**Background**

A limb-fitting service lends above-knee legs to amputees for trial weeks and rehabilitation. One leg passes through several wearers a year. Each time it is taken apart, re-aligned and handed on, and in between it is dropped, knelt on and rained on. The service wants a modular left leg prosthesis with a microprocessor knee, complete from the foot to the underside of the socket.

**Goals**

- Carry a wearer of 100 kg to ISO 10328, level P5: 1330 N of walking load on heel and toe.
- Give way under control against 100 N m, from straight to 60° of bend, and bend to at least 115°.
- Still resist bending under the wearer when the battery is flat.
- Survive 220 N m that forces the knee past straight, 50 N m into its fully bent end when kneeling, and 50 N m of twist.
- Let a seated wearer turn the bent shin aside by hand to put on a shoe.
- Run 40 hours on a charge.
- Tilt at least 6° every way at the ankle and above the knee, with hand tools.

**Constraints**

- 400 legs a year. Factory cost at most €3,500 each, and tooling at most €30,000.
- At most 3 kg without socket and shoe.
- Knee centre 480 mm above the floor for the first wearer. Knee centre to socket at most 180 mm. Knee and shin at most 85 mm wide, to go under trousers.
- Foot for a shoe 275 mm long inside, with a 10 mm heel.
- Fits the service's stock: four-sided pyramids with four M8 set screws, 34 mm tube below the knee, 30 mm above, and four M6 socket screws on a 36 mm square.
- Rain, splashes and sweat.
- The maker is a small medical-device firm with CNC machines, grinding, welding, printers and an electronics bench. It buys castings, forgings, mouldings, laminates, springs, sheet work and coatings outside.

# The design

**What the wearer and the floor ask**

Three loads size the leg: 1330 N on heel or toe at every step, 100 N m of braking at the knee, and 220 N m when the straight knee is forced back. Loan use adds re-alignment many times over, so the faces under set screws must be hard and worn parts must come out singly.

**Braking a bent knee**

1. *An oil damper with a straight rod.* A vane damper on the knee axis would also make 100 N m: at 96 bar a vane 30 mm wide needs a chamber about 56 mm across. But its flat edges and square corners must be sealed. A piston needs only round seals, which a lathe and a hone can serve, so the piston wins.

2. *Lever and bore.* The rod pin sits 22.4 mm from the knee axis, and the damper pivots 137 mm below that axis. At the straight knee the lever is 21.2 mm, so 100 N m is 4.7 kN. A 25 mm bore carries that at 96 bar; a 20 mm bore would need 150. A relief valve at 130 bar caps the force at 6.4 kN. The lever shrinks as the knee bends, so the most it can brake is 135 N m straight, 103 at 60° and 56 at 80°. It passes dead centre near 100°. This short lever keeps the damper inside the shin, but on a deep step the wearer can fall. A rod pin set far enough up round the knee axis to cure this would push its eye through the dome under the rotation adapter, so each new wearer must be taught to go down deep steps one at a time, this leg first and straight. The risk stays open: the service hasn't yet said whether it will lend on those terms.

3. *One valve, one motor.* A valve and motor for each direction would allow separate settings, but at the cost of a second drive. One hardened spool turns through 100°: stance resistance at 0°, flexion shut from 12 to 21°, swing near 50°, free at 100°. Opposite twin ports keep side load off it.

4. *A flat battery.* A torsion spring turns the spool back to stance resistance when current fails. Fully wound it pulls 33 N mm; the geared motor is rated at 45 and peaks at 80. Near the end of its way the spring is down to 17 N mm, which a sticking spool could hold. So a 0.47 F capacitor on the board lets the motor drive the valve home when the cell gives out. Half a second at 0.7 A, four times what the full way needs, takes 0.35 C and so 0.75 V. From 3.0 V that leaves 2.25 V, enough for about 60 N mm.

5. *Rod volume.* The 8 mm rod displaces 50 mm² × 27.8 mm = 1.4 cm³. A sprung 11 mm accumulator piston takes it up with 14.7 mm of travel.

**Stopping a straight knee**

6. *A nose on an anvil.* If the 8 mm cross pin of the rubber bumper took the 220 N m, it would see 10.7 kN at a lever of 20.5 mm. Instead, a nose on the knee head lands on a milled face in the shin frame, 34.3 mm from the axis: 6.4 kN over 3.5 × 24 mm, or 76 MPa. The bumper meets the head first and cushions the last 0.8°. At full bend, hard roller collars back the bumper up after 2°; 50 N m is 2.4 kN there.

7. *Bearings.* The damper's 6.4 kN puts at most 3.2 kN on each side of the knee. Needle bearings for the 12 mm shaft are 16 mm across, where a common ball bearing of that bore (6001) is 28.

**A shin that holds everything in line**

8. *A cast shell.* A carbon laminate of equal volume would save about 0.18 kg of an estimated 0.42. It needs hand work on 400 pieces and a bonded metal insert at every bore. To save that work, a sand casting in A356-T6 wins, with 3.5 mm walls. Knee, damper and stop bores are machined through both cheeks in line.

9. *Tubes.* The 34 mm pylon has a 2 mm wall in 6061. 220 N m over a section modulus of 1520 mm³ gives 145 MPa. It enters the frame's split neck by 35 mm. A band with one M5 screw at 7 N m pulls about 7 kN and holds nearly 100 N m of twist.

**A foot that survives being lent**

10. *Steel leaves.* Carbon leaves are lighter and softer, but they need moulds and suffer when chipped. Two 42CrMo4 leaves, 34 mm wide, taper from 4.4 mm to 1.6 and 2.2 mm at the toe. The lower one is bolted to a 7075 sole leaf; the upper one slides on a nylon pad. A rubber wedge cushions the heel. I estimate 24 mm of give and 860 MPa at the toe under 1330 N, still to be tested. That is a firm foot.

**Alignment and turning the shin aside**

11. *Hard pyramids.* Set screws would dent aluminium a little more with each wearer. All four pyramids are therefore hardened 420 stainless. Those of foot and knee are separate studs, screwed and pinned into 7075 bodies, which keeps the larger bodies light.

12. *A turning joint 24 mm high.* The 180 mm limit leaves little height above the knee. A steel cap turns on a flanged spigot and is held by a threaded ring in two halves. A sprung button wedges a tapered tooth into one notch, so there is no play. 50 N m presses on the tooth with about 300 MPa.

**Electronics in a wet shin**

13. *Two sealed cases.* The frame is open at the back, so controller and cell each have a printed case with a vent and a silicone stopper, taped to opposite side walls. 1000 mAh at an estimated 25 mA gives 40 hours.

14. *Leads to a rocking damper.* The damper swings 15°. Its motor and thermistor leads are held 30 mm from its pivot, then cross to the controller's case in a slack bow. The distance between the holds changes by about 0.6 mm, against 3 mm of slack. The gauges' lead must lie close to the wall below the pivot, or the motor's lead brushes it.

**Making it at 400 a year**

- Frame: sand-cast, heat-treated, machined, painted; neck and anvil X-rayed.
- Knee head, cylinder, valve cover, bands: milled from 7075. The cylinder's main and accumulator bores are hard anodised, then honed.
- Pins, spool, sleeve, rod, steel adapters: turned, hardened, and ground where they run or fit.
- Leaves: laser-cut, milled to their taper; the two steel ones rolled, hardened and peened.
- Foot shell: moulded polyurethane foam in three glued pieces.
- Covers and cases: printed in PA12, with no tooling.
- Bought: bearings, bushes, seals, check and relief valves, geared motor, cell, screws.

**Assembly and service**

1. Bolt up the foot's leaves, slide them into the shell and glue on the heel cap.
2. Bond the ankle receiver into the pylon and set it on the foot.
3. Build, fill and bleed the damper on the bench; pin the knee head to its rod.
4. Tape the cases into the empty frame and plug in gauges, charging socket and cell.
5. Lower damper and head in together; screw in the two trunnions; plug in the damper's leads.
6. Fit knee shaft, stop pin, angle sensor and caps.
7. Clamp the knee on the pylon, add the parts above it and align.

For service, the pivot caps pry off and the trunnions unscrew from outside. With shaft and stop pin out and the damper's leads unplugged and freed from the case, damper and head lift out together.

**Check against the brief**

- 1330 N, ISO 10328 P5: to be tested, above all the leaves and frame in fatigue. At the standard's static proof load of 2240 N the leaves' 860 MPa grows to about 1450, past the usual yield: they must be thickened first.
- 100 N m to 60°: to be tested; 103 N m at 60° leaves only 3% for the relief valve's tolerance, so its setting must rise and the cylinder be worked out for it. Beyond 60° the braking falls quickly, a weakness on deep steps.
- Bend: met, 130° against 115°.
- Flat battery: to be tested; near the end of its way the return spring has only 17 N mm to turn the spool and the geared motor back. Should the valve stick open, the wearer falls: the capacitor lets the motor help the spring, but not if motor or board has failed too. Before release, the drag of spool and gears must be measured and the spring made to beat it.
- 220 N m past straight, 50 N m kneeling, 50 N m twist: sized for; to be tested.
- Shin turned aside by hand: met, one button, pushed 5 mm.
- 40 hours: to be tested; the estimate has no reserve for an ageing cell, so the current must fall or the cell grow.
- Tilt: met, 7° each way against 6°.
- Mass: estimated at 2.4 to 2.7 kg; to be weighed.
- Knee centre: 479 mm without a shoe, at least 8 mm higher in one; the service must still say which the 480 means, and the pylon be cut to suit. Knee to socket: met, 156 mm of 180. Width: met, 74 mm of 85 over the knee caps.
- Foot: met, 265 mm long for 275 inside the shoe, built for a 10 mm heel.
- Stock adapters, tubes and socket screws: met, with M8 set screws, 34 and 30 mm clamps and a 36 mm square.
- Rain and sweat: to be tested; the board's plugs stand outside its case and the needle bearings have no seals, so both need covering first.
- Cost and tooling: not costed; quotes must be added up against €3,500 and €30,000. The cast frame, steel leaves, printed covers and single valve motor serve them.

design.py (build123d, millimetres) builds the pieces and their assembly, and ends with product, the parts list, where each made piece names the folder of its shop programs. Its other words: bodies: what moves as one, the first standing still; joins: how the copies of a body hold; joints: a tree, each at 0 in the pose drawn; after: joints that move first; holds_by: the pair that keeps a setting, or hand, or load; lifts_off: kept on by its weight, or free to be pulled out; stops: copies that meet at the end of a range; loops: pins that close a linkage; springs: their two ends; cables: drawn only; order: each copy with the way it comes from, and how far; show: about six seconds of the product at work; stands: false if it is held, hung or bolted down; mounted: what a wall, door or bench holds; carries: the load of its use; yearly: how many are made in a year; spec: the ratings, loads, sizes and flows of such a product; drives: what moves each axis. Part 1 of 4:

FILE: design.py
"""Left above-knee leg prosthesis: leaf-spring foot, pylon, microprocessor knee with a linear oil damper, rotation adapter, thigh tube."""

import functools
import math
from bisect import bisect
from itertools import accumulate

from build123d import *


EDGE = 0.4  # usual lead-in and edge break
SLIT = 2  # of all clamps
PRESS, RUN = 0.05, 0.04  # interference and running clearance, on diameter
DOWEL_OVER, DOWEL_UNDER = 0.005, 0.02  # an m6 pin in a seat reamed this much small is 0.012 to 0.03 tight
LEAD_IN = 30  # degrees a side, where a seal enters its bore
LOW = (Align.CENTER, Align.CENTER, Align.MIN)
HIGH = (Align.CENTER, Align.CENTER, Align.MAX)
FLIP = Rot(180, 0, 0)


def sin(angle):
    return math.sin(math.radians(angle))


def cos(angle):
    return math.cos(math.radians(angle))


def tan(angle):
    return math.tan(math.radians(angle))


def polar(radius, angle, centre=(0, 0)):
    return centre[0] + radius * cos(angle), centre[1] + radius * sin(angle)


# Outlines are lists of points; a third number is the radius of the arc that arrives there, clockwise if positive.

# ---- Stance: the foot is built for a 10 mm heel, so without a shoe the pylon leans back
KNEE_AT = (-29, 0, 479)
LEAN, TOE_OUT = 4, 7
KNEE_TILT, THIGH_TILT = 3, 4  # set forward at the two pyramids above the knee
ALIGN_RANGE, ALIGN_TWIST = 7, 3  # with the set screws backed off

# ---- Modular pyramid and receiver (four M8 set screws), z = 0 at the pyramid's foot
PYRAMID_TOP, PYRAMID_H, PYRAMID_D, PYRAMID_ANGLE, DOME_R = 16, 11, 20, 14, 25
PYRAMID_ROOT = 3  # each face runs into the dome by this radius and leaves a solid neck 12.2 square
ROOT_Z = PYRAMID_ROOT * (1 + sin(PYRAMID_ANGLE))
ROOT_HALF = PYRAMID_TOP / 2 - (PYRAMID_H - ROOT_Z) * tan(PYRAMID_ANGLE)
ROOT_X = ROOT_HALF + PYRAMID_ROOT * cos(PYRAMID_ANGLE)
DOME_DROP = math.sqrt(DOME_R**2 - (PYRAMID_D / 2) ** 2)
SET_D, SET_PITCH, SET_TIP, SET_Z, SET_LONG, SET_SHORT = 8, 1.25, 6.8, 6.8, 16, 14
SET_R, SET_BACKED_OFF = PYRAMID_TOP / 2 - (PYRAMID_H - SET_Z) * tan(PYRAMID_ANGLE), 11.6  # of a screw's tip
CAVITY, CAVITY_CORNER, CAVITY_H, SEAT_R, RIM_R = 24.6, 5.5, 12.2, 16.5, 17.2
# In an aluminium dome the steel pyramid is screwed down on its collar (M14 x 1, 30 kN, thread locker), which stays seated under the set screws' 9 kN and the leg's moment.
# Both threads are timed and the collar is ground to suit its dome, so that the cross holes meet at 70 to 90 N m; the pin then clocks the four faces and bears the leg's twist
STUD_D, STUD_PITCH, STUD_COLLAR, STUD_END, STUD_TAP, STUD_HOLE = 14, 1, 3.5, 13, 14.5, 16
STUD_RELIEF, STUD_ROOT_D = 1.6, 12.6
STUD_PIN_D, STUD_PIN_L, STUD_PIN_Z = 4, 24, -9.5


def dome_z(radius):
    return math.sqrt(DOME_R**2 - radius**2) - DOME_DROP


RIM_Z = dome_z(SEAT_R)
SEAT = [(CAVITY / 2, dome_z(CAVITY / 2)), (SEAT_R, RIM_Z, DOME_R)]
BOSS = [(0, PYRAMID_H), (PYRAMID_D / 2 - EDGE, PYRAMID_H), (PYRAMID_D / 2, PYRAMID_H - EDGE), (PYRAMID_D / 2, 0)]
STUD_HEAD = [*BOSS[:-1], (PYRAMID_D / 2, EDGE - STUD_COLLAR), (PYRAMID_D / 2 - EDGE, -STUD_COLLAR)]
STUD_THREAD, STUD_LEAD = -STUD_COLLAR - STUD_RELIEF, (STUD_D - STUD_ROOT_D) / 2
STUD_NECK = [((STUD_ROOT_D + STUD_RELIEF) / 2, -STUD_COLLAR), (STUD_ROOT_D / 2, STUD_THREAD + STUD_RELIEF / 2, -STUD_RELIEF / 2), (STUD_D / 2, STUD_THREAD, -STUD_RELIEF / 2)]
STUD_STEM = [(STUD_D / 2, STUD_LEAD - STUD_END), (STUD_ROOT_D / 2, -STUD_END), (0, -STUD_END)]

# ---- Foot, toe along x, floor at z = 0
# Sections fan from the ankle to the toe: heel or sole x z, instep x z, width inside and outside of the ridge,
# where it is widest, fullness of the inner sole, the outer sole and the top.
SHELL_ROWS = [
    (-52.3, 93.3, 53.7, 100.3, 31, 33, 0.45, 2.3, 2.3, 2.2),
    (-56, 73, 58, 92, 31, 33, 0.45, 2.3, 2.3, 2.2),
    (-60, 50, 63, 85, 32, 34, 0.42, 2.4, 2.4, 2.1),
    (-63.5, 28, 67, 80.5, 33, 35, 0.38, 2.6, 2.6, 2.1),
    (-61.5, 11, 70, 77.5, 33, 36, 0.35, 2.8, 2.8, 2.1),
    (-50, 1, 73, 75, 33, 36, 0.33, 3, 3, 2.2),
    (-28, -1.2, 77, 72, 32, 37, 0.33, 3.2, 3.2, 2.2),
    (5, 1.5, 83, 68.5, 31, 40, 0.35, 3, 3.6, 2.2),
    (42, 3.5, 92, 63.5, 29.5, 45, 0.39, 2.7, 4, 2.2),
    (80, 1.5, 105, 56, 30, 50, 0.4, 2.8, 4, 2.2),
    (115, -1.2, 123, 47, 32, 55, 0.42, 3, 4, 2.4),
    (145, 2, 147, 43.5, 31, 55, 0.45, 3, 3.5, 2.8),
    (170, 8, 170, 39, 25, 46, 0.45, 2.8, 3, 2.8),
    (188, 12, 188, 35, 17, 30, 0.48, 2.5, 2.5, 2.5),
    (198, 15, 198, 32, 9, 15, 0.5, 2.2, 2.2, 2.2),
    (201.5, 21, 201.5, 26, 3, 4, 0.5, 2, 2, 2),
]
SHELL_RIM_R = 2
RIDGE_X, RIDGE_ANGLE = -30, 4  # the instep's ridge runs from the heel to the big toe
SEAM = [(-75, 28), (-64, 31), (-47, 42), (-29, 64), (-6.5, 93), (4, 108)]
NAIL_FOLD, NAIL_FOLD_R = [(173, 18, 1.8), (184, 22, 0.6), (194, 27, 1.8)], 1.5  # on the big toe's flank: x, z, and how far its axis stands off the skin
INSOLE_Z, BELOW_SOLE = 11, -15
WELL = [(INSOLE_Z, -52, 25, 24), (110, -54, 27.5, 25.5)]  # z, rear, front, half width
HEEL_ROOM = [(24, -54, 40, 24.5), (104, -37, 39, 23)]
TOE_ROOM = [(0, 90, 23, 12), (27, 75, 22.5, 14), (70, 51, 22, 11), (143, 26.5, 18.6, 2.5), (161, 22.5, 18.5, 1.5)]  # x, ceiling, half width, arch
LEAF_T, LEAF_W, LEAF_CORNER, LEAF_SLOPE, LEAF_STRAIGHT = 4.4, 34, 8, 50, 48
LEAF_MIDDLES, LEAF_TIPS = (3.3, 3.5), (1.6, 2.2)  # upper and lower leaf: thickness halfway round the bend, and from its end on
LEAF_START = (-19.5, -7.5)  # on the foot adapter
LEAF_WINDOW_X, LEAF_WINDOW = 10.5, (14, 24, 4)  # lightens the idle end of leaves and spacer
SPACER_T, PLATE_T, PLATE_L = 8, 3, 38
FOOT_BOLT_AT, FOOT_BOLT_Y, FOOT_BOLT_L, FOOT_BOLT_HOLE, FOOT_TAP = 25, 9.5, 35, 9, 17.5
HEEL_X, TOE_X, TOE_BOLT_X, TOE_BOLT_Y, TOE_BOLT_L, TOE_BOLT_HOLE, TOE_BOLT_SUNK = -50, 158, 150, 8, 12, 5.5, 0.2
SOLE_W, SOLE_HEEL_T, SOLE_T, SOLE_TOE_T, SOLE_THICK, SOLE_THIN = 36, 3, 7.4, 3.8, (-14, 14), 112
SOLE_TOP = [(HEEL_X, SOLE_HEEL_T), (SOLE_THICK[0], SOLE_T), (SOLE_THICK[1], SOLE_T), (SOLE_THIN, SOLE_TOE_T), (TOE_X, SOLE_TOE_T)]
PAD_X, PAD_L, PAD_T, UPPER_TOE_X = 135, 6, 3, 141  # the upper leaf is not bolted at the toe: it slides on this pad
WEDGE_W, WEDGE_FROM = 30, PLATE_L + 4  # it is bonded to the lower leaf from here on, and only stands on the sole leaf, which leaves it as the toe bends
LEDGE_X, LEDGE_GAP = (-47, -41), 0.2  # the heel cap reaches down over the sole leaf's tail and keeps the shell on
ADAPTER_R, ADAPTER_H = 22.5, 41
INDEX_W, INDEX_FLOOR, INDEX_ANGLE = 1, 24.4, 56  # the mark on the dome under the inner set screw
ON_INDEX = Pos(0, 0, -DOME_DROP) * Rot(INDEX_ANGLE, 0, 0) * Pos(0, 0, INDEX_FLOOR)
ADAPTER_POCKET_X, ADAPTER_POCKET_D, ADAPTER_POCKET_H = 15.5, 9, 28
ADAPTER = [(PYRAMID_D / 2, 0), (21, dome_z(21), DOME_R), (ADAPTER_R, -11), (ADAPTER_R, 1 - ADAPTER_H), (ADAPTER_R - 1, -ADAPTER_H)]

# ---- Shin: the knee axis is the origin, the pylon runs down z
TUBE_X, TUBE_WALL, PYLON_D, PYLON_TOP, ANKLE_Z = 4.5, 2, 34, -185, -353.5
TUBE_PLAY = 0.05  # of a tube in its clamp, and as the bond line of a spigot
COLLAR_Z, RING_H, RING_D, RING_MOUTH = 14.5, 3, 35, 1
TUBE_MOUTH = 0.6  # at the bonded end; both tubes are turned to h8 and bored to H8 from thicker stock
ANKLE_SPIGOT, ANKLE_ROOT, ANKLE_BORES = 30, 1.5, (25.4, 28)  # the spigot's wall is thickest at its rounded root
PYLON_L = PYLON_TOP - ANKLE_Z - COLLAR_Z - RING_H
ANKLE_PLUG_R, ANKLE_TOP = PYLON_D / 2 - TUBE_WALL - TUBE_PLAY, COLLAR_Z + RING_H + ANKLE_SPIGOT
ANKLE_BODY = [(RIM_R, RIM_Z), (20.3, 8.3), (19.2, 12, -8), (17, COLLAR_Z)]
ANKLE_PLUG = [(ANKLE_PLUG_R + ANKLE_ROOT, COLLAR_Z), (ANKLE_PLUG_R, COLLAR_Z + ANKLE_ROOT, ANKLE_ROOT), (ANKLE_PLUG_R, ANKLE_TOP - 1), (ANKLE_PLUG_R - EDGE, ANKLE_TOP)]
ANKLE_BORE = [(ANKLE_BORES[1] / 2, ANKLE_TOP), (ANKLE_BORES[1] / 2, ANKLE_TOP - ANKLE_SPIGOT / 3), (ANKLE_BORES[0] / 2, COLLAR_Z + RING_H), (CAVITY / 2, COLLAR_Z)]
RING = [(ANKLE_PLUG_R + TUBE_PLAY + RING_MOUTH, 0), (RING_D / 2 - EDGE, 0), (RING_D / 2, EDGE), (RING_D / 2, RING_H - EDGE), (RING_D / 2 - EDGE, RING_H), (ANKLE_PLUG_R + TUBE_PLAY, RING_H), (ANKLE_PLUG_R + TUBE_PLAY, RING_MOUTH)]

# Frame sections: z, rear, front, half width, fullness
FRAME_ROWS = [
    (-201.5, -16, 25, 20.5, 2), (-192, -16.5, 25.1, 20.8, 2), (-180, -18.5, 25.4, 21.8, 2.1), (-163, -25.5, 27, 25.5, 2.2),
    (-146, -33.5, 29, 30, 2.3), (-133, -37.5, 30.5, 32, 2.4), (-115, -42, 31.5, 34.8, 2.5), (-100, -44.5, 32, 35, 2.5),
    (-74, -45, 34.5, 34.6, 2.6), (-46, -45, 38, 34, 2.7), (-22, -45, 44, 33.6, 2.8), (-7, -45, 46, 33.5, 2.8),
    (5, -45, 45, 33.5, 2.8), (14, -45, 41.5, 33, 2.8), (22, -45, 35.5, 31.5, 2.8),
]
FRAME_WALL, CHEEK_R = 3.5, 17
FRAME_EDGE = [(60, CHEEK_R), (0, CHEEK_R), (*polar(CHEEK_R, 208), -CHEEK_R), (-10, -29, 43), (-10, -37), (-14, -50, 23), (-60, -116)]
CUT_AWAY = [*FRAME_EDGE, (-60, 30), (60, 30)]
WINDOW_X, WINDOW_R = -19, 12
WINDOW_EDGE = [(-44, -136), (-24.6, -148.3), (WINDOW_X, -158.4, WINDOW_R), (WINDOW_X, -186)]
RELIEF_Z, RELIEF_W, RELIEF_H, RELIEF_CORNER = -139, 20, 12, 3  # under the rear cover, for the damper's swing
NECK_D, NECK_END, NECK_CORE, FLOOR_Z = 40, -220, 30, -182.5
NECK_BLEND = 4  # the band's seat runs out into the skin by this radius, with no shoulder
NECK_SLIT = 28  # on the outer side, where walking bends the neck least; the band squeezes it shut from all round
WEB_Y, WEB_W, WEB_TOP, WEB_RUN_OUT = 28.1, 10, -74, 12  # rib up each side wall, on which a case sits
WAIST_BEAD_X, WAIST_BEAD = -3, [(28, -2), (25.5, -16), (25.5, -46), (32, -78), (36, -78), (36, -2)]  # y and z of a bead inside the waist's rear edge, which a toe load pulls
GUSSET_W, GUSSET_Y, GUSSET_END = 10, 19.5, -176  # rib down from each trunnion's boss
GAUGE_X, GAUGE_Z, GAUGE_PAD_D, GAUGE_SIZE = 22, -160, 12, (8, 6, 0.3)  # pad inside the front wall, opposite the service window
BOSS_Y, BOSS_R, PAD_Y, PAD_RIM, RECESS_Y, RECESS_GAP = 21, 11, 27.5, 2.2, 31.2, 0.3
LEAD_ANGLE, LEAD_SLOT, GROMMET_L, GROMMET_BORE = -60, (7, 3.4), 5.5, 1.8  # the slot passes the angle sensor's plug (5 x 2.8)
LEAD_AT = polar(11.8, LEAD_ANGLE)
ON_LEAD = Pos(LEAD_AT[0], -RECESS_Y, LEAD_AT[1]) * Rot(-90, 0, 90 - LEAD_ANGLE)
LUG_Y, LUG_Z, LUG_SIZE, LUG_END, LUG_TAP = 12.3, -165, 8, -9, 7  # for the rear cover
BAND_PLAY, BAND_SCREW_Y, BAND_SCREW_L, BAND_CBORE, BAND_HOLE, BAND_LUG, BAND_CORNER = 0.05, 7, 16, 9, 5.5, 8, 3
PYLON_BAND = dict(bore=NECK_D + BAND_PLAY, outside=44, height=18, screw=24, lug=29.5)

# ---- Knee joint: A at the origin, B the damper's pivot, C the rod's pin
PIVOT_B, PIVOT_C, FLEXION = (-2, -137), (-22, 4), 130
SHAFT_D, SHAFT_L, SHAFT_BORE, NEEDLE_D, NEEDLE_L, NEEDLE_SEAT = 12, 60, 5, 16, 10, 15.975  # HK1210 bearings in R6 seats, as light alloy needs
THRUST_D, THRUST_T, THRUST_POCKET = 20, 2, 1  # the washers are held in the head
SHAFT_HOLLOW, SHAFT_HOLLOW_L = 7, 55  # from the end without the magnet
SHAFT_PLAY, SHAFT_LEAD, SHAFT_FLAT, SHAFT_FLAT_L = 0.01, 0.5, 5.3, 6  # h6: it slides through bearings and head
SHAFT_SCREW_Y, SHAFT_SCREW_ANGLE, SHAFT_SCREW_L, SHAFT_SCREW_MOUTH = 12, 40, 12, 27  # M5 on the flat, reached from the front
ON_SHAFT_SCREW = Pos(0, SHAFT_SCREW_Y, 0) * Rot(0, 90 - SHAFT_SCREW_ANGLE, 0)
KEY_PLAY = 0.04  # of a hex key, a side
MAGNET_D, MAGNET_H, MAGNET_SEAT = 6, 2.5, 1  # magnetised across; it stands out of the steel, 1 mm from the encoder
STOP_X, STOP_D, STOP_BOSS_Y, STOP_BOSS_R, STOP_TAP = 20.5, 8, 22.5, 7.5, 8  # the bumper's pin, under the cap's tail
# The bumper (80 Shore A) only cushions the ends of the knee's travel; 2 degrees past full flexion the collars of the two rollers in it meet the head
BUMPER_D, BUMPER_BORE, BUMPER_L, BUMPER_GAP = 13.4, 9.1, 26, 0.3
ROLLER_D, ROLLER_SEAT_D, ROLLER_L, ROLLER_COLLAR, ROLLER_LEAD = 12, 9.4, 21.8, 7.8, 0.6
ROLLER = [(ROLLER_SEAT_D / 2 - 0.2, 0), (ROLLER_SEAT_D / 2, EDGE), (ROLLER_SEAT_D / 2, ROLLER_L - ROLLER_COLLAR), (ROLLER_D / 2, ROLLER_L - ROLLER_COLLAR), (ROLLER_D / 2, ROLLER_L)]
HEAD_R, HEAD_TOP, HEAD_REAR, HEAD_HALF, HEAD_RIM_END = 30, 15, -23.3, BOSS_Y - THRUST_T + THRUST_POCKET - 0.05, -100
FORK_HALF, FORK_GAP, FORK_R, FORK_ROOT, FORK_FLOOR, FORK_ROOF, FORK_NOTCH, FORK_CORNER = 14, 5.7, 10.5, -17, -11, 13, -19.5, 4.2
FORK_BEAK, FORK_FLANKS = polar(12.8, 166, PIVOT_C), (13, 20)  # the fork's cheeks end in a point between two arcs
HEAD_PYRAMID, HEAD_DOME_R = (-3, 23), 19.6
SLOT_R = BUMPER_D / 2 + BUMPER_GAP
SLOT_FROM, SLOT_TO = -math.degrees(BUMPER_GAP / STOP_X), math.degrees(BUMPER_GAP / STOP_X) - FLEXION
SLOT_OUT, SLOT_IN = STOP_X + SLOT_R, STOP_X - SLOT_R
HEAD = [  # the bumper runs in the curved slot; its two ends cushion extension and flexion
    (HEAD_REAR, HEAD_TOP), (math.sqrt(HEAD_R**2 - HEAD_TOP**2), HEAD_TOP), (*polar(HEAD_R, HEAD_RIM_END), HEAD_R),
    polar(SLOT_OUT, HEAD_RIM_END), (*polar(SLOT_OUT, SLOT_FROM), -SLOT_OUT), (*polar(SLOT_R, SLOT_FROM + 90, polar(STOP_X, SLOT_FROM)), -SLOT_R),
    (*polar(SLOT_IN, SLOT_FROM), -SLOT_R), (*polar(SLOT_IN, SLOT_TO), SLOT_IN), (*polar(SLOT_R, SLOT_TO - 80, polar(STOP_X, SLOT_TO)), -SLOT_R),
    polar(FORK_R, 250, PIVOT_C), (*FORK_BEAK, FORK_FLANKS[0]), (*polar(FORK_R, 115, PIVOT_C), FORK_FLANKS[1]),
]
# Extension stop: 0.8 degrees into the bumper, the head's nose lands flat on an anvil in the frame's front wall, 34 mm from the axis.
# 220 N m is 6.4 kN there, 75 MPa on the face and 2.6 kN on each bearing
NOSE_X, NOSE_GAP, NOSE_TOP, NOSE_HALF, NOSE_ROOT = 36, 0.5, 5, 12, 2
NOSE_ANGLE = math.degrees(math.asin((NOSE_GAP - NOSE_ROOT) / (HEAD_R + NOSE_ROOT)))
NOSE = [HEAD[1], (NOSE_X, NOSE_TOP), (NOSE_X, NOSE_GAP), ((HEAD_R + NOSE_ROOT) * cos(NOSE_ANGLE), NOSE_GAP), (*polar(HEAD_R, NOSE_ANGLE), -NOSE_ROOT)]
ANVIL_X, ANVIL_STOCK, ANVIL_HALF, ANVIL_SEAT_X, ANVIL_SEAT_Y, ANVIL_SEAT_D = 32.5, 1.5, 25, 27.5, 9, 20
ANVIL = [(ANVIL_X, ANVIL_STOCK), (46, ANVIL_STOCK), (46, -22), (ANVIL_X, -4)]
PIN_D, PIN_HEAD_D, PIN_HEAD_H, PIN_CBORE, PIN_SCREW_L, PIN_TAP, PIN_KEY = 8, 10, 2.6, 10.3, 8, 10, 4
PIN_HALF = FORK_HALF - PIN_HEAD_H
CAP_R, CAP_TAIL_R, CAP_BLEND, CAP_H, CAP_EDGE, CAP_ROOM_D, CAP_ROOM_H, CAP_DISH_D, CAP_DISH_H = 14, 4.6, 14, 5.6, 1.5, 24.4, 3.9, 18, 0.3
CAP_SCREW_D, CAP_SCREW_L = 2.5, 12
SENSOR_D, SENSOR_T, SENSOR_FLAT = 24, 0.8, 11  # the flat clocks it in its cap
BUSH_D, BUSH_FLANGE_D, BUSH_FLANGE, BUSH_L, BUSH_SEAT = 10, 15, 1, 6.5, 7  # lined bushes for 8 mm pins
TRUNNION_RECESS, TRUNNION_BEVEL, RECESS_FLOOR, PIVOT_CAP_D, PIVOT_CAP_H = 17.5, 2.6, 29.7, 14, 2.2
# Each trunnion sits with a ground pilot in a bore that runs through both walls in line; its threaded head only draws it onto the step
TRUNNION_D, TRUNNION_Y, TRUNNION_BOSS_Y, TRUNNION_BOSS_R = 13, 24.7, 17.5, 11.5
TRUNNION_HEAD_D, TRUNNION_PITCH, TRUNNION_HEAD_H, TRUNNION_PLAIN, TRUNNION_KEY, TRUNNION_SOCKET, TRUNNION_PILOT = 16, 1, RECESS_FLOOR - TRUNNION_Y, 1.6, 5, 4.5, 10
PIVOT_CAP_STEM, PIVOT_CAP_STEM_D, PRY_D, PRY_H = 8.5, 5.04, 10, 0.6  # a blade goes under the cap's rim
PIVOT_CAP_GROOVES = [(-7.1, 0.8, 4.6), (-5.5, 0.8, 4.6)]  # they leave two rings that grip in the trunnion
COVER_ROWS = [(-180, -20.4, 25, 19.5, 2.2), (-155, -31.6, 28, 26, 2.3), (-130, -42.8, 31, 30, 2.4)]
COVER_WALL, COVER_GAP, COVER_SEAT, COVER_SCREW_L, COVER_TOP, COVER_END, COVER_TONGUE = 2, 0.3, 2.5, 8, -134.5, -178.5, 10
SOCKET_Z, SOCKET_D, SOCKET_L, SOCKET_SLOPE = -163, 8, 5, 24  # charging socket

# ---- Damper: B is the origin, the rod runs up z, x is forward
DAMPER_L = math.dist(PIVOT_B, PIVOT_C)
DAMPER_LEAN = math.degrees(math.atan2(PIVOT_B[0] - PIVOT_C[0], PIVOT_C[1] - PIVOT_B[1]))
STROKE = DAMPER_L - math.hypot(*PIVOT_B) + math.hypot(*PIVOT_C)
BORE, BORE_FLOOR, CYL_TOP, CYL_END, CYL_HALF, CYL_BLEND = 25, 14.5, 88, -7, 15.5, 8
SPRING_ROOM, SPRING_FLOOR = 22.5, 13  # in the cylinder's floor and in the piston
RIB_X, RIB_HALF, LOBE_HALF, LOBE_TOP = 24, 5.5, 6.8, 60  # the rib holds the transfer bore, the lobe the accumulator
BASE_X, BASE_TOP, BASE_CORNER, BASE_HALF = (-14, 16), 8, 3, 8.7
BASE_NOSE = BASE_X[1]
GLAND_D, GLAND_PITCH, GLAND_THREAD, GLAND_SEAT, GLAND_NOSE, GLAND_END = 28, 1, 83.5, 81, 76.8, 75
REGISTER_D, REGISTER_END, STEP = 26, 72, 0.5  # the top port opens above this step, so the piston's seal never rubs on it; STEP is a side, of every coned step
STEP_H = STEP / tan(LEAD_IN)
GLAND_HOLE_X, GLAND_HOLE_D, GLAND_HOLE_H = 9.5, 3, 3  # for a pin spanner
GLAND_BORE, WIPER_D, WIPER_H, GUIDE_L = 8.2, 12, 2.5, 6
ROD_D, ROD_THREAD_D, ROD_PITCH, ROD_STUB, ROD_RELIEF, ROD_ROOT = 8, 5, 0.8, 7.5, 2, 3.8
EYE_R, EYE_W, EYE_SHANK_D, EYE_SHANK, EYE_TAP, EYE_BLEND = 8, 11, 10, 22, 9, 5
PISTON_TOP, PISTON_CROWN, PISTON_L, PISTON_PLAY, GLIDE_BORE, GLIDE_W = 73, 7.5, 15, 0.08, 22.6, 2
ROD_L = DAMPER_L - EYE_SHANK - PISTON_TOP

# The valve: a hardened spool in a hardened sleeve. Every port has a twin opposite, so pressure puts no side load on the spool. The oil is ISO VG 15.
#     0 degrees, where the return spring holds it without current: the bleed lets the straight knee yield to 70 N m at 60 degrees a second; extension is damped, never shut.
#     4 to 12: the spool throttles the bleed, so the controller makes up for the lever that the damper loses as the knee bends.
#     12 to 21: flexion is shut, and the wearer can stand on a bent knee.
#     21 to 50: the metering slits open and so does extension, which is free from 45: the shin swings forward, and a stumble finds support.
#     100: free both ways.
# The relief valve limits the oil to 130 bar: 135 N m at the straight knee, 103 at 60 degrees, 81 at 70, 56 at 80; the damper passes dead centre at 100.
VALVE_X, VALVE_OPEN, VALVE_SWING, VALVE_YIELD, VALVE_LOCK, RELIEF_BAR = 4, 100, 50, 34, 16, 130
PORT_D, FLEX_Z, EXTEND_Z, DRAIN_D, DRAIN_Z, BLEED_D, BLEED_Z = 2.5, 16, 5.5, 3, -3.8, 0.4, 19
SLEEVE_SEATS, SLEEVE_STEP, SLEEVE_NECK_D, SLEEVE_END, DOG_H = (10.5, 9.5), 8, 9, 35, 0.8
SLEEVE_COLLAR = SLEEVE_STEP - 0.1  # its cone meets that of the seat's step, so the dogs cannot leave the cover
SLEEVE_MOUTH_D, SLEEVE_MOUTH, SLEEVE_THROAT, RELIEF_D, RELIEF_L = 8.5, -2, 3, 5.5, 13
SPOOL_D, SPOOL_TOP, SPOOL_ROOF, SPOOL_PLAY, SPOOL_HOLLOW, SPOOL_FLOOR = 6, 20.5, 21, 0.02, 4, -5.3
SPOOL_NECK, SPOOL_COLLAR, SPOOL_STEM_D, SPOOL_STEM_BORE, SPOOL_END, SPOOL_FLAT, SPOOL_WASHER = -6.3, 0.8, 4.1, 4.2, -19.6, 1.6, 0.5
METER_W, METER_H, METER_R, METER_LEAD = 0.4, 0.14, 4.5, 25
FLEX_WINDOW, EXTEND_FLAT, EXTEND_W, SPOOL_BLEED = 90 + VALVE_OPEN, 1.7, 3, 0.8
SPOOL_HOLES = [(BLEED_Z, 90, SPOOL_BLEED), (FLEX_Z, FLEX_WINDOW, PORT_D), (EXTEND_Z, 90, SPOOL_BLEED), (DRAIN_Z, 90, DRAIN_D)]  # z, angle, diameter
TRANSFER_X, TRANSFER_D, FEED_D, TOP_PORT_Z, FILL_TAP, CROSS_PLUG_D, CROSS_PLUG_L, PLUG_SWELL = 18, 4.2, 3.3, 74.5, 8, 4, 3.7, 0.03
CHECK_XS, CHECK_D, CHECK_L, CHECK_BORE, CHECK_BALL, REFILL_D = (-7.7, 17.5), 8, 8, 4.5, 5, 6
GALLERY_W, GALLERY_H, LID_T, LID_BOSS_H, LID_SEAL_R, LID_GROOVE = 6.5, 3.5, 5.5, 1.5, 7, (1.5, 0.8)
LID_SCREWS, LID_DOWELS, LID_DOWEL_HOLE = [(x, y) for x in (-10.5, 12) for y in (12, -12)], [(-6, 11), (7, -11.5)], 3.7
LID_END, GALLERY_FLOOR = CYL_END - LID_T, CYL_END - GALLERY_H
# The hub's pin runs in a curved slot of the valve cover, whose ends are the stops; the spring (17 to 33 N mm) also keeps the gearing free of lash
VALVE_PIN_D, VALVE_PIN_L, VALVE_PIN_R, VALVE_PIN_ANGLE, VALVE_PIN_UP, VALVE_SLOT_W, VALVE_SLOT_H = 2, 6, 8.2, 140, 1.7, 2.1, 1.8
VALVE_PIN_SEAT = VALVE_PIN_D - DOWEL_UNDER
# Wound to the open stop, the spring is 11.8 inside and still 0.7 a side clear of the drum
HUB_TOP, HUB_R, HUB_FLANGE, HUB_DRUM_R, HUB_END, HUB_BORE_END, HUB_SLOT_H, HUB_SCREW_Z, HUB_SCREW_L = -14.2, 10, 2.6, 5.2, -22.4, -19.8, 2.2, -18.2, 3
RETURN_WIRE, RETURN_R, RETURN_TURNS, RETURN_PITCH, RETURN_LEG, RETURN_PRELOAD, RETURN_Z = 0.7, 6.5, 6.5, 0.75, 6, 105, -22.15
FIXED_PIN_R, FIXED_PIN_IN, FIXED_PIN_HOLE = 9.2, 3.5, 4  # a blind hole; the hub's flange is too near to let the pin out
RETURN_LAG, FIXED_LAG = (math.degrees(math.acos((RETURN_R + (RETURN_WIRE + VALVE_PIN_D) / 2) / r)) for r in (VALVE_PIN_R, FIXED_PIN_R))  # from where a leg leaves the coil to its pin
RETURN_FROM = VALVE_PIN_ANGLE + RETURN_LAG + 360 * RETURN_TURNS
MOUNT_T, MOUNT_ROOM_R, MOUNT_R, MOUNT_FLOOR, MOUNT_END, MOTOR_SEAT, MOTOR_ROOM_D = 2, 10.3, 11.5, -22.6, -27.5, -25, 13
MOTOR_D, MOTOR_L, ENCODER_L, MOTOR_NOSE_D, MOTOR_PITCH, MOTOR_NOSE_L, MOTOR_SHAFT, MOTOR_FLATS, MOTOR_SHAFT_L = 10, 36, 7, 6, 0.5, 2.3, 3, 2, 4.6
PROBE_D, PROBE_L, PROBE_AT = 2, 5, (BASE_X[1], -11, 4.5)  # the oil's thermistor
# To fill the damper, a rod through the hood screw's hole draws the accumulator's piston 8 mm off the valve cover; let go, it holds 1.7 bar and oil for 40 K of cooling
ACCU_X, ACCU_D, ACCU_ROOF, ACCU_RESERVE, ACCU_L, ACCU_NOSE, ACCU_NOSE_R, ACCU_TAP, VENT_D, VENT_Z = -19.7, 11, 55.5, 8, 8, 3, 3.7, 6, 1.5, 53.5
ACCU_AT, ACCU_STROKE = CYL_END + ACCU_RESERVE, STROKE * (ROD_D / ACCU_D) ** 2
# Grooves: z of the lower flank, width, diameter at the bottom
PISTON_GROOVE, GLAND_GROOVE, ROD_GROOVE = (67.3, 2.2, 20.1), (77.8, 2.1, 23.6), (82, 2.1, 10.4)
SPOOL_GROOVE, ACCU_GROOVE, SLEEVE_GROOVES, FEED_GROOVE = (-13.1, 1.4, 2.55), (3, 2.1, 8.5), [(-0.4, 1.4, 8.9), (10.2, 1.4, 7.9)], (3, 4.2, 7.8)
MAIN_SPRING = dict(wire=2, outer=22, active_coils=7.5, free_length=73, fitted_length=PISTON_TOP - PISTON_CROWN - SPRING_FLOOR)  # 1.2 N m at the straight knee
ACCU_SPRING = dict(wire=1.1, outer=10, active_coils=15, free_length=58, fitted_length=ACCU_ROOF - ACCU_AT - ACCU_L)
HOOD_ROWS = [(46, -28.5, 28.5, 17, 4), (60, -28.2, 28.2, 17, 4), (72, -24.5, 24.5, 17, 4), (81, -21, 21, 17, 4), (90, -20, 20, 17, 4)]
HOOD_WALL, HOOD_FRONT, HOOD_EDGE, HOOD_SLOT, HOOD_SCREW_D, HOOD_SEAT, HOOD_WELL, TAP_M3 = 1.2, 5, 1.2, 12.5, 4, 3.5, 8, 6.5
HOOD_VENT, HOOD_VENT_D = (-16.5, 84.5), 2.5  # through both upper rear corners

ROD_STUBS = [(ROD_THREAD_D / 2 - 0.7, ROD_STUB), (ROD_THREAD_D / 2, ROD_STUB - 0.7), (ROD_THREAD_D / 2, ROD_RELIEF), (ROD_ROOT / 2, ROD_RELIEF), (ROD_ROOT / 2, 0), (ROD_D / 2 - 0.3, 0), (ROD_D / 2, -1)]
PISTON_R, PISTON_END = (BORE - PISTON_PLAY) / 2, PISTON_TOP - PISTON_L
PISTON = [(PISTON_R - EDGE, PISTON_END), (PISTON_R, PISTON_END + EDGE), (PISTON_R, PISTON_TOP - EDGE), (PISTON_R - EDGE, PISTON_TOP)]
GLAND_R, GLAND_ROOT = (REGISTER_D - TUBE_PLAY) / 2, GLAND_D / 2 - 0.65
GLAND = [(10.2, GLAND_END), (10.5, GLAND_END + 0.3), (10.5, GLAND_NOSE), (GLAND_R - 0.2, GLAND_NOSE), (GLAND_R, GLAND_NOSE + EDGE),
         *((r, GLAND_SEAT + (r - REGISTER_D / 2) / tan(LEAD_IN)) for r in (GLAND_R, GLAND_ROOT)), (GLAND_ROOT, GLAND_THREAD + 0.3), (GLAND_D / 2, GLAND_THREAD + 1), (GLAND_D / 2, CYL_TOP)]
SPOOL_R, STEM_R, SPOOL_SHOULDER = (SPOOL_D - SPOOL_PLAY) / 2, SPOOL_STEM_D / 2, GALLERY_FLOOR + SPOOL_WASHER
SPOOL = [(STEM_R - 0.3, SPOOL_END), (STEM_R, SPOOL_END + 0.3), (STEM_R, SPOOL_SHOULDER), (SPOOL_R, SPOOL_SHOULDER), (SPOOL_R, SPOOL_TOP - 0.3), (SPOOL_R - 0.3, SPOOL_TOP)]
NECK_GROOVE = (SPOOL_SHOULDER + SPOOL_COLLAR, SPOOL_NECK - SPOOL_SHOULDER - SPOOL_COLLAR, SPOOL_STEM_D)
LOWER_LAND, UPPER_LAND, RELIEF_SEAT = *((d - RUN) / 2 for d in SLEEVE_SEATS), SLEEVE_END - RELIEF_L
SLEEVE = [(SLEEVE_NECK_D / 2 - EDGE, SLEEVE_END), (SLEEVE_NECK_D / 2, SLEEVE_END - EDGE), (SLEEVE_NECK_D / 2, SPRING_FLOOR + EDGE), (UPPER_LAND, SPRING_FLOOR), (UPPER_LAND, SLEEVE_COLLAR + STEP_H),
          (LOWER_LAND, SLEEVE_COLLAR), (LOWER_LAND, CYL_END - DOG_H)]
SLEEVE_BORE = [(SLEEVE_MOUTH_D / 2, CYL_END - DOG_H), (SLEEVE_MOUTH_D / 2, SLEEVE_MOUTH), (SPOOL_D / 2, SLEEVE_MOUTH), (SPOOL_D / 2, SPOOL_ROOF), (SLEEVE_THROAT / 2, SPOOL_ROOF),
               (SLEEVE_THROAT / 2, RELIEF_SEAT), (RELIEF_D / 2, RELIEF_SEAT), (RELIEF_D / 2, SLEEVE_END)]
HUB = [(HUB_DRUM_R - EDGE, HUB_END), (HUB_DRUM_R, HUB_END + EDGE), (HUB_DRUM_R, HUB_TOP - HUB_FLANGE), (HUB_R, HUB_TOP - HUB_FLANGE), (HUB_R, HUB_TOP)]
ON_HUB_SCREW, FIXED_PIN = Pos(0, 0, HUB_SCREW_Z) * Rot(0, 90, 0), polar(FIXED_PIN_R, RETURN_FROM + FIXED_LAG, (VALVE_X, 0))
ACCU_R = (ACCU_D - PISTON_PLAY) / 2
ACCU = [(ACCU_NOSE_R - 0.3, ACCU_L + ACCU_NOSE), (ACCU_NOSE_R, ACCU_L + ACCU_NOSE - 0.3), (ACCU_NOSE_R, ACCU_L), (ACCU_R - 0.2, ACCU_L), (ACCU_R, ACCU_L - 0.2), (ACCU_R, 0)]
JOURNAL_R, TRUNNION_SHOULDER = (PIN_D - RUN) / 2, CYL_HALF + BUSH_FLANGE + 0.1 - TRUNNION_Y
TRUNNION_TIP, PILOT_R, TRUNNION_ROOT = CYL_HALF - BUSH_L + 0.3 - TRUNNION_Y, (TRUNNION_D - SHAFT_PLAY) / 2, TRUNNION_HEAD_D / 2 - 0.7
TRUNNION = [(JOURNAL_R - EDGE, TRUNNION_TIP), (JOURNAL_R, TRUNNION_TIP + EDGE), (JOURNAL_R, TRUNNION_SHOULDER), (PILOT_R - EDGE, TRUNNION_SHOULDER), (PILOT_R, TRUNNION_SHOULDER + EDGE), (PILOT_R, 0),
            (TRUNNION_ROOT, 0), (TRUNNION_ROOT, TRUNNION_PLAIN), (TRUNNION_HEAD_D / 2, TRUNNION_PLAIN + 0.7), (TRUNNION_HEAD_D / 2, TRUNNION_HEAD_H)]
PIVOT_CAP_RIM = PRY_H + 0.6
PIVOT_CAP = [(TRUNNION_KEY / 2 - 0.3, -PIVOT_CAP_STEM), (PIVOT_CAP_STEM_D / 2, 0.8 - PIVOT_CAP_STEM), (PIVOT_CAP_STEM_D / 2, 0), (PRY_D / 2, 0), (PRY_D / 2, PRY_H), (PIVOT_CAP_D / 2, PRY_H), (PIVOT_CAP_D / 2, PIVOT_CAP_RIM)]
PIVOT_CAP_DOME = ((PIVOT_CAP_D / 2) ** 2 + (PIVOT_CAP_H - PIVOT_CAP_RIM) ** 2) / (2 * (PIVOT_CAP_H - PIVOT_CAP_RIM))
ROD_PIN = [(JOURNAL_R - 0.3, -2 * PIN_HALF), (JOURNAL_R, 0.3 - 2 * PIN_HALF), (JOURNAL_R, 0), (PIN_HEAD_D / 2, 0), (PIN_HEAD_D / 2, PIN_HEAD_H - 0.5), (PIN_HEAD_D / 2 - 0.5, PIN_HEAD_H)]
PIN_SOCKET, PIN_PILOT, STOP_L = 3, 4.5, 2 * RECESS_Y - 0.1

# ---- Controller and cell: each in a sealed case on a side wall of the frame, away from the damper's heat
CASE_X, CASE_Y, CASE_Z, CASE_W, CASE_T, CASE_H, CASE_WALL, CASE_CORNERS = -5, 19.3, -119, 42, 8, 55, 1, (1.5, 6)  # 2.3 clear of the hood, as the ribs are left as cast
CASE_TAPE = (WEB_W, 44, WEB_Y - CASE_Y - CASE_T)
CASE_VENT, CASE_VENT_D, MEMBRANE_D, MEMBRANE_T = (12, 8), 2, 6, 0.2  # x and z, over the sounder; the membrane passes sound and air, but no water
ON_VENT = Pos(CASE_VENT[0], CASE_T, CASE_VENT[1]) * Rot(-90, 0, 0)
STOPPER_DEEP, STOPPER_RIM, STOPPER_SQUEEZE = 3, 1.5, 0.15
BOARD_W, BOARD_H, BOARD_T, BOARD_CORNER, PLUG_UP = 39.4, 64, 1, 1, 1.5
RESERVE_SIZE, RESERVE_AT = (21, 14, 3.2), (0, 30)  # the capacitor that drives the valve home without the cell; x and y on the board, clear of sounder and stopper
# The board's tongue stands out of the case. Its five keyed sockets (JST SH) open upward into the free room over the damper, which a finger reaches from the frame's open back
TONGUE_X, TONGUE_Z = (-12, 27.6), CASE_H + STOPPER_RIM - CASE_WALL
PLUGS = dict(angle=-7.9, cell=-0.5, gauges=6.9, motor=16.3, charge=24.7)
LEADS = dict(angle=1.4, cell=2, motor=2, gauges=1.4, charge=1.4, probe=1)
LEAD_XS = dict(PLUGS, motor=PLUGS["motor"] + 0.5, probe=PLUGS["motor"] - 2.5)
CELL_LEAD_Y = CASE_WALL + LEADS["cell"] / 2
# The damper's two leads are of fine-stranded wire. Silicone holds them last on the barrel just above B, and next on the front corner of the controller's case.
# Both holds are in line with B at half swing, so the swing only sways the slack bow between them and never pulls at the plug
BARREL_TURN, BARREL_HOLD, BARREL_HOLD_LEAN = (6, 23.5), (8, 29), 40  # x and z on the damper; degrees forward
CASE_HOLD, LEAD_BOW, ARCH_FOOT, LEAD_PITCH = (16.3, -19, -67), (7, 3, -1.5), (21.5, -15), 1.8  # in the shin; the bow is from halfway between the holds
CELL_W, CELL_H, CELL_T, TAPE_T = 34, 50, 5, 0.2

# ---- Rotation adapter, z = 0 at the foot of the knee's pyramid
ROTATOR_H, ROTATOR_R, ROTATOR_SPLIT = 24, 22.4, 9.2
SPIGOT_R, SPIGOT_ROOT, SPIGOT_TOP, SPIGOT_BORE_R, FLANGE_R, FLANGE_Z, FLANGE_EDGE = 16.2, 0.6, 15.2, CAVITY / 2, 18, 12.4, 1.3
# A steel ring in two halves lies under the spigot's flange. A pin through the base holds it by its cut while the cap is screwed onto it, down to the base's shoulder, until no play is left.
# The cap's thread runs 1 mm past the ring. The lock screw then stands in one of the ring's twelve dimples; its three holes give steps of 10 degrees, 0.02 mm. All sliding faces are greased
NUT_D, NUT_PITCH, NUT_Z, NUT_BORE, NUT_SPARE, NUT_CUT = 37, 0.75, ROTATOR_SPLIT + 0.1, 2 * SPIGOT_R + RUN, 1, 2
NUT_H, NUT_CORE_R, NUT_PIN_D, NUT_PIN_AT = FLANGE_Z - NUT_Z, (NUT_D - NUT_PITCH) / 2, 1.8, polar(18, 135)
LOCK_HOLES, LOCK_Z, LOCK_TIP, LOCK_SCREW_L, DIMPLE_D = (105, 85, 65), NUT_Z + 1.6, 17.6, 4, 2.1
ON_DIMPLES = [Rot(0, 0, angle) * Pos(NUT_D / 2, 0, LOCK_Z - NUT_Z) * Rot(0, 90, 0) for angle in range(15, 180, 30)]
ON_LOCKS = [Rot(0, 0, angle) * Pos(LOCK_TIP, 0, LOCK_Z) * Rot(0, 90, 0) for angle in LOCK_HOLES]
NUT_INSIDE = [(NUT_BORE / 2 + EDGE, NUT_H), (NUT_BORE / 2, NUT_H - EDGE), (NUT_BORE / 2, EDGE), (NUT_BORE / 2 + EDGE, 0)]
ROTATOR_BASE = [(RIM_R, RIM_Z), (ROTATOR_R, ROTATOR_SPLIT - 0.5, -30), (ROTATOR_R - 0.3, ROTATOR_SPLIT)]
ROTATOR_NECK = [(SPIGOT_R + SPIGOT_ROOT, ROTATOR_SPLIT), (SPIGOT_R, ROTATOR_SPLIT + SPIGOT_ROOT, SPIGOT_ROOT), (SPIGOT_R, FLANGE_Z - SPIGOT_ROOT), (SPIGOT_R + SPIGOT_ROOT, FLANGE_Z, SPIGOT_ROOT)]
ROTATOR_FLANGE = [(FLANGE_R, FLANGE_Z), (FLANGE_R, SPIGOT_TOP - FLANGE_EDGE), (FLANGE_R - FLANGE_EDGE, SPIGOT_TOP, -FLANGE_EDGE)]
ROTATOR_DOME = [*((r, z + ROTATOR_H) for r, z in BOSS), (ROTATOR_R, ROTATOR_H + dome_z(ROTATOR_R), DOME_R), (ROTATOR_R, ROTATOR_SPLIT + 0.3), (ROTATOR_R - 0.3, ROTATOR_SPLIT)]
ROTATOR_ROOF = SPIGOT_TOP + 0.1
ROTATOR_BORE = [(NUT_CORE_R, ROTATOR_SPLIT), (NUT_CORE_R, ROTATOR_ROOF - FLANGE_EDGE), (NUT_CORE_R - FLANGE_EDGE, ROTATOR_ROOF, -FLANGE_EDGE)]
# The spring wedges the tooth into its notch through the flange, which leaves no play; a twist of 50 N m presses on the flank with 300 MPa
STEM_W, STEM_PLAY, STEM_TOP, TOOTH_Y, TOOTH_Z, TOOTH_CORNER, TAPER_Y, BLOCK_TOP = 6, 0.04, 17.2, (0.5, 16.8), FLANGE_Z + 0.1, 0.5, 11, 18.6
TOOTH_TAPER, ROOF_PLAY = 4, 0.1  # degrees a side
BUTTON_Y, BUTTON_W, BUTTON_Z, BUTTON_CORNER, BUTTON_TRAVEL = (26.5, 28.5), 18, (11.5, BLOCK_TOP), 0.8, 5
BUTTON_HOLE_D, BUTTON_HOLE_H, BUTTON_HOLE_Z, BUTTON_WALL = 3.5, 9, 16.3, 6.5
BUTTON_FLAT, STEM_ROOT, SLOT_CORNER = BUTTON_Y[0] - BUTTON_TRAVEL, 1.5, 1.5
GUIDE_END, BUTTON_WINDOW = 17.8, (STEM_W + STEM_PLAY + 2 * STEM_ROOT, BLOCK_TOP + ROOF_PLAY - FLANGE_Z)  # the button goes in through the window; the skirt under it stays whole
BUTTON_SPRING = dict(wire=0.45, outer=3.2, active_coils=16, free_length=19.5, fitted_length=TOOTH_Y[0] + BUTTON_HOLE_H + BUTTON_WALL)

# ---- Thigh, z = 0 at the foot of the rotation adapter's pyramid
THIGH_D, SLEEVE_D, SLEEVE_FLOOR, SLEEVE_TOP, SLEEVE_SLIT, FACET_R = 30, 33.2, 14, 40, 22, 18.2

CLAMP_BODY = [(RIM_R, RIM_Z), (19.8, 6.5), (19.8, 9.5)]
CLAMP_SLEEVE = [(SLEEVE_D / 2, SLEEVE_FLOOR + 0.5), (SLEEVE_D / 2, SLEEVE_TOP - EDGE), (SLEEVE_D / 2 - EDGE, SLEEVE_TOP)]
CLAMP_BORE = [((THIGH_D + TUBE_PLAY) / 2 + EDGE, SLEEVE_TOP), ((THIGH_D + TUBE_PLAY) / 2, SLEEVE_TOP - EDGE), ((THIGH_D + TUBE_PLAY) / 2, SLEEVE_FLOOR)]
THIGH_BAND = dict(bore=SLEEVE_D + BAND_PLAY, outside=38.4, height=15, screw=20.5, lug=25.5)
BAND_Z, BAND_STUD_L, KEEPER_ANGLE = SLEEVE_TOP - THIGH_BAND["height"], 4, 13
ON_KEEPER = Rot(0, 0, -KEEPER_ANGLE) * Pos(0, -THIGH_BAND["outside"] / 2, THIGH_BAND["height"] / 2) * Rot(90, 0, 0)
THIGH_L, TOP_SHANK = 41, 42
TOP_SPIGOT, TOP_ROOT, TOP_SEAM = 26, 1, 0.5  # the spigot and the radius at its root
TOP_BORE, TOP_MOUTH, TOP_HOLLOW = 21, 24, 27  # the bore narrows over long cones to a thick wall where the tube ends
TOP_Z, TOP_PLUG_R = SLEEVE_FLOOR + THIGH_L + TOP_SHANK, THIGH_D / 2 - TUBE_WALL - TUBE_PLAY
TOP_BODY = [(RIM_R, RIM_Z), (19.4, 7.6), (20.3, 8.4), (20.3, 11), (19, 12.5)]
TOP_END = TOP_SHANK + TOP_SPIGOT
TOP_STEM = [(16, 14.6), (THIGH_D / 2, 16.5), (THIGH_D / 2, TOP_SHANK - TOP_SEAM), (THIGH_D / 2 - TOP_SEAM, TOP_SHANK), (TOP_PLUG_R + TOP_ROOT, TOP_SHANK), (TOP_PLUG_R, TOP_SHANK + TOP_ROOT, TOP_ROOT),
            (TOP_PLUG_R, TOP_END - 1), (TOP_PLUG_R - EDGE, TOP_END)]
TOP_PLUG_BORE = [(TOP_MOUTH / 2, TOP_END), (TOP_MOUTH / 2, TOP_END - 6), (TOP_BORE / 2, TOP_SHANK + 4)]
TOP_STEM_BORE = [(TOP_BORE / 2, TOP_SHANK - 1), (TOP_HOLLOW / 2, TOP_SHANK - 11), (TOP_HOLLOW / 2, 20), (CAVITY / 2, 16)]
# Socket plate for the standard four M6 screws on a 36 mm square
SOCKET_SIDE, SOCKET_CORNER, SOCKET_PATTERN, SOCKET_HOLE, SOCKET_SINK, SOCKET_DOME_R, SOCKET_FACE, SOCKET_BACK = 52, 10, 36, 6.6, 13.44, 18.7, -8, -12
SOCKET_RECESSES, SOCKET_WAIST, SOCKET_WAIST_R = [(30, -8), (22, -5)], 20, 14  # diameter and z of each step; hollows between the screws
SOCKET_DOME = [*BOSS, (SOCKET_DOME_R, dome_z(SOCKET_DOME_R), DOME_R), (SOCKET_DOME_R, SOCKET_FACE)]

# ---- Standard screws: core drill and pitch, clearance hole, head diameter and height, by thread
THREADS = {2: (1.6, 0.4), 2.5: (2.05, 0.45), 3: (2.5, 0.5), 4: (3.3, 0.7), 5: (4.2, 0.8), 8: (6.8, 1.25)}
CLEARANCE = {2.5: 2.9, 3: 3.4, 4: 4.5}
CAP_HEADS = {3: (5.5, 3), 5: (8.5, 5)}
BUTTON_HEADS = {3: (5.7, 1.65), 4: (7.6, 2.2), 5: (9.5, 2.75), 8: (14, 4.4)}
SUNK_HEADS = {2.5: 5.6, 3: 6.72, 5: 11.2}
NUTS = {5: (8, 4.7)}

# ---- Where the links stand
SHIN = Pos(KNEE_AT) * Rot(0, -LEAN, 0)
ANKLE_CENTRE = (SHIN * Pos(TUBE_X, 0, ANKLE_Z - DOME_DROP)).position
FOOT = Pos(ANKLE_CENTRE.X, 0, 0) * Rot(0, 0, TOE_OUT)
ON_ADAPTER = Pos(0, 0, ANKLE_CENTRE.Z) * Rot(0, -LEAN, 0) * Pos(0, 0, DOME_DROP)
LEAF_ON_ADAPTER = Pos(LEAF_START[0], 0, LEAF_START[1]) * Rot(0, LEAF_SLOPE + LEAN, 0)
ON_LEAF = ON_ADAPTER * LEAF_ON_ADAPTER


def tilted(angle):
    """A receiver on its pyramid, tilted forward about the dome's centre."""
    return Pos(0, 0, -DOME_DROP) * Rot(0, angle, 0) * Pos(0, 0, DOME_DROP)


FOOT_PYRAMID = FOOT * ON_ADAPTER
ANKLE = SHIN * Pos(TUBE_X, 0, ANKLE_Z) * Rot(0, 0, TOE_OUT)
DAMPER = SHIN * Pos(PIVOT_B[0], 0, PIVOT_B[1]) * Rot(0, -DAMPER_LEAN, 0)
KNEE_PYRAMID = SHIN * Pos(HEAD_PYRAMID[0], 0, HEAD_PYRAMID[1])
ROTATOR = KNEE_PYRAMID * tilted(KNEE_TILT)
ROTATOR_PYRAMID = ROTATOR * Pos(0, 0, ROTATOR_H)
THIGH = ROTATOR_PYRAMID * tilted(THIGH_TILT)
TOP = THIGH * Pos(0, 0, TOP_Z) * Rot(180, 0, 0)
SIDES = [Rot(90, 0, 0), Rot(-90, 0, 0)]  # z outward on the inner (-y) and the outer side
SET_AXES = [Rot(0, 0, 90 * k) * Pos(SET_R, 0, SET_Z) * Rot(0, 90 + PYRAMID_ANGLE, 0) for k in range(4)]  # z out of each pyramid face
COVER_BACK = COVER_ROWS[0][1] + (SOCKET_Z - COVER_ROWS[0][0]) * (COVER_ROWS[-1][1] - COVER_ROWS[0][1]) / (COVER_ROWS[-1][0] - COVER_ROWS[0][0])
ON_SOCKET = Pos(COVER_BACK, 0, SOCKET_Z) * Rot(0, -90 - SOCKET_SLOPE, 0)


# ---------------------------------------------------------------- sketches and lofts
def outline(points, plane=Plane.XZ):
    with BuildSketch(plane) as sketch:
        with BuildLine():
            for a, b in zip(points, points[1:] + points[:1]):
                RadiusArc(a[:2], b[:2], b[2]) if len(b) > 2 else Line(a[:2], b[:2])
        make_face()
    return sketch.sketch


def to_axis(points):
    """The half section of a solid round piece with that outside."""
    return outline([(0, points[0][1])] * (points[0][0] > 0) + list(points) + [(0, points[-1][1])] * (points[-1][0] > 0))


def groove(z, width, bottom, mouth):
    return outline([(bottom / 2, z), (mouth / 2, z), (mouth / 2, z + width), (bottom / 2, z + width)])


def mouth(d, size=EDGE, angle=45):
    """The lead-in of a bore that goes down from z = 0, size a side."""
    with BuildPart() as cone:
        Cone(d / 2 - size, d / 2 + size, 2 * size / tan(angle), align=HIGH)
    return cone.part


def tapped_hole(d, depth):
    """Blind, down from z = 0: the thread, and the core hole two pitches deeper."""
    core, pitch = THREADS[d]
    with BuildPart() as hole:
        Cylinder(d / 2, depth, align=HIGH)
        Cylinder(core / 2, depth + 2 * pitch, align=HIGH)
    return hole.part


def blend(rows, steps, count):
    """Rows at even steps, on curves that pass through the given ones and never overshoot them."""
    rates = [[(v - u) / h for u, v in zip(a, b)] for a, b, h in zip(rows, rows[1:], steps)]
    slopes = [rates[0], *([2 * p * q / (p + q) if p * q > 0 else 0 for p, q in zip(a, b)] for a, b in zip(rates, rates[1:])), rates[-1]]
    out = []
    for i in range(count):
        s, k = i * sum(steps) / (count - 1), 0
        while k < len(steps) - 1 and s > steps[k]:
            s, k = s - steps[k], k + 1
        t, h = s / steps[k], steps[k]
        out.append([(1 + 2 * t) * (1 - t) ** 2 * a + t * (1 - t) ** 2 * h * p + t * t * (3 - 2 * t) * b + t * t * (t - 1) * h * q
                    for a, b, p, q in zip(rows[k], rows[k + 1], slopes[k], slopes[k + 1])])
    return out


def flank(start, end, side, widest, full_start, full_end, draft=1.5):
    """Half a section from start round to end. It bulges by the vector side at the fraction widest of the way; fullness 2 is an ellipse, 4 nearly square."""
    way, fine = end - start, []
    for k in range(401):
        c, s = cos(k * 0.45), sin(k * 0.45) * (0 < k < 400)
        full, reach = (full_start, -widest) if c > 0 else (full_end, 1 - widest)
        rise = s ** (2 / full)
        lean = tan(draft) * side.length / way.length * rise
        fine.append(start + way * (widest + (reach - math.copysign(lean, reach)) * abs(c) ** (2 / full)) + side * rise)
    run = [0, *accumulate((b - a).length for a, b in zip(fine, fine[1:]))]
    spots = [(bisect(run, s := run[-1] * k / 14) - 1, s) for k in range(1, 14)]
    points = [start, *(fine[i] + (fine[i + 1] - fine[i]) * ((s - run[i]) / (run[i + 1] - run[i])) for i, s in spots), end]
    ways = [(side.normalized() * sign + way.normalized() * tan(draft)).normalized() * (run[-1] / 14) for sign in (1, -1)]
    return Edge.make_spline(points, ways, parameters=list(range(15)), scale=False)


def upright_body(rows, wall=0.0, count=26, draft=1.5):
    """A smooth solid up z through rows (z, rear, front, half width, fullness); with a wall, the room inside it."""
    rows, wires = blend(rows, [b[0] - a[0] for a, b in zip(rows, rows[1:])], count), []
    for k, (z, rear, front, half, full) in enumerate(rows):
        a, b = rows[max(k - 1, 0)], rows[min(k + 1, count - 1)]
        rear_wall, front_wall, side_wall = (wall * math.hypot(1, (b[i] - a[i]) / (b[0] - a[0])) for i in (1, 2, 3))
        ends = Vector(rear + rear_wall, 0, z), Vector(front - front_wall, 0, z)
        wires.append(Wire([flank(*ends[::way], Vector(0, way * (half - side_wall), 0), 0.5, full, full, draft) for way in (1, -1)]))
    return Solid.make_loft(wires)


# ---------------------------------------------------------------- pyramids and receivers
def pyramid_faces(z=0):
    """What is cut from a round boss to leave the four faces."""
    with BuildPart() as cut:
        wedge = outline([(PYRAMID_D, z), (PYRAMID_D, z + PYRAMID_H), (PYRAMID_TOP / 2, z + PYRAMID_H), (ROOT_HALF, z + ROOT_Z), (ROOT_X, z, -PYRAMID_ROOT)])
        for k in range(4):
            extrude(Rot(0, 0, 90 * k) * wedge, amount=PYRAMID_D, both=True)
    return cut.part


def receiver_room():
    """The square cavity for a pyramid, and the four slanted M8 holes."""
    with BuildPart() as room:
        with BuildSketch(Plane.XY.offset(RIM_Z)):
            RectangleRounded(CAVITY, CAVITY, CAVITY_CORNER)
        extrude(amount=CAVITY_H - RIM_Z)
        with Locations(*SET_AXES):
            Cylinder(SET_D / 2, SET_LONG + 2, align=LOW)
    return room.part


def pin_hole(d):
    """For a pyramid's cross pin, from the outer side."""
    with BuildPart() as hole, Locations(Pos(0, -STUD_PIN_L / 2, STUD_PIN_Z) * SIDES[1]):
        Cylinder(d / 2, ADAPTER_R + STUD_PIN_L, align=LOW)
    return hole.part


def stud_seat():
    """The collar's recess, the thread for a pyramid's stud, and the hole for its cross pin."""
    with BuildPart() as seat:
        Cylinder(PYRAMID_D / 2 + RUN / 2, STUD_COLLAR, align=HIGH)
        Cylinder(STUD_D / 2, STUD_TAP, align=HIGH)
        Cylinder((STUD_D - STUD_PITCH) / 2, STUD_HOLE, align=HIGH)
        add(pin_hole(STUD_PIN_D - DOWEL_UNDER))
    return seat.part


def make_pyramid():
    with BuildPart() as pyramid:
        revolve(outline(STUD_HEAD + STUD_NECK + STUD_STEM))
        add(pyramid_faces(), mode=Mode.SUBTRACT)
        add(pin_hole(STUD_PIN_D + RUN), mode=Mode.SUBTRACT)
    return pyramid.part


def make_ankle_receiver():
    with BuildPart() as receiver:
        revolve(outline([*SEAT, *ANKLE_BODY, *ANKLE_PLUG, *ANKLE_BORE]))
        add(receiver_room(), mode=Mode.SUBTRACT)
    return receiver.part


def make_top_receiver():
    with BuildPart() as receiver:
        revolve(outline([*SEAT, *TOP_BODY, *TOP_STEM, *TOP_PLUG_BORE, *TOP_STEM_BORE]))
        add(receiver_room(), mode=Mode.SUBTRACT)
    return receiver.part
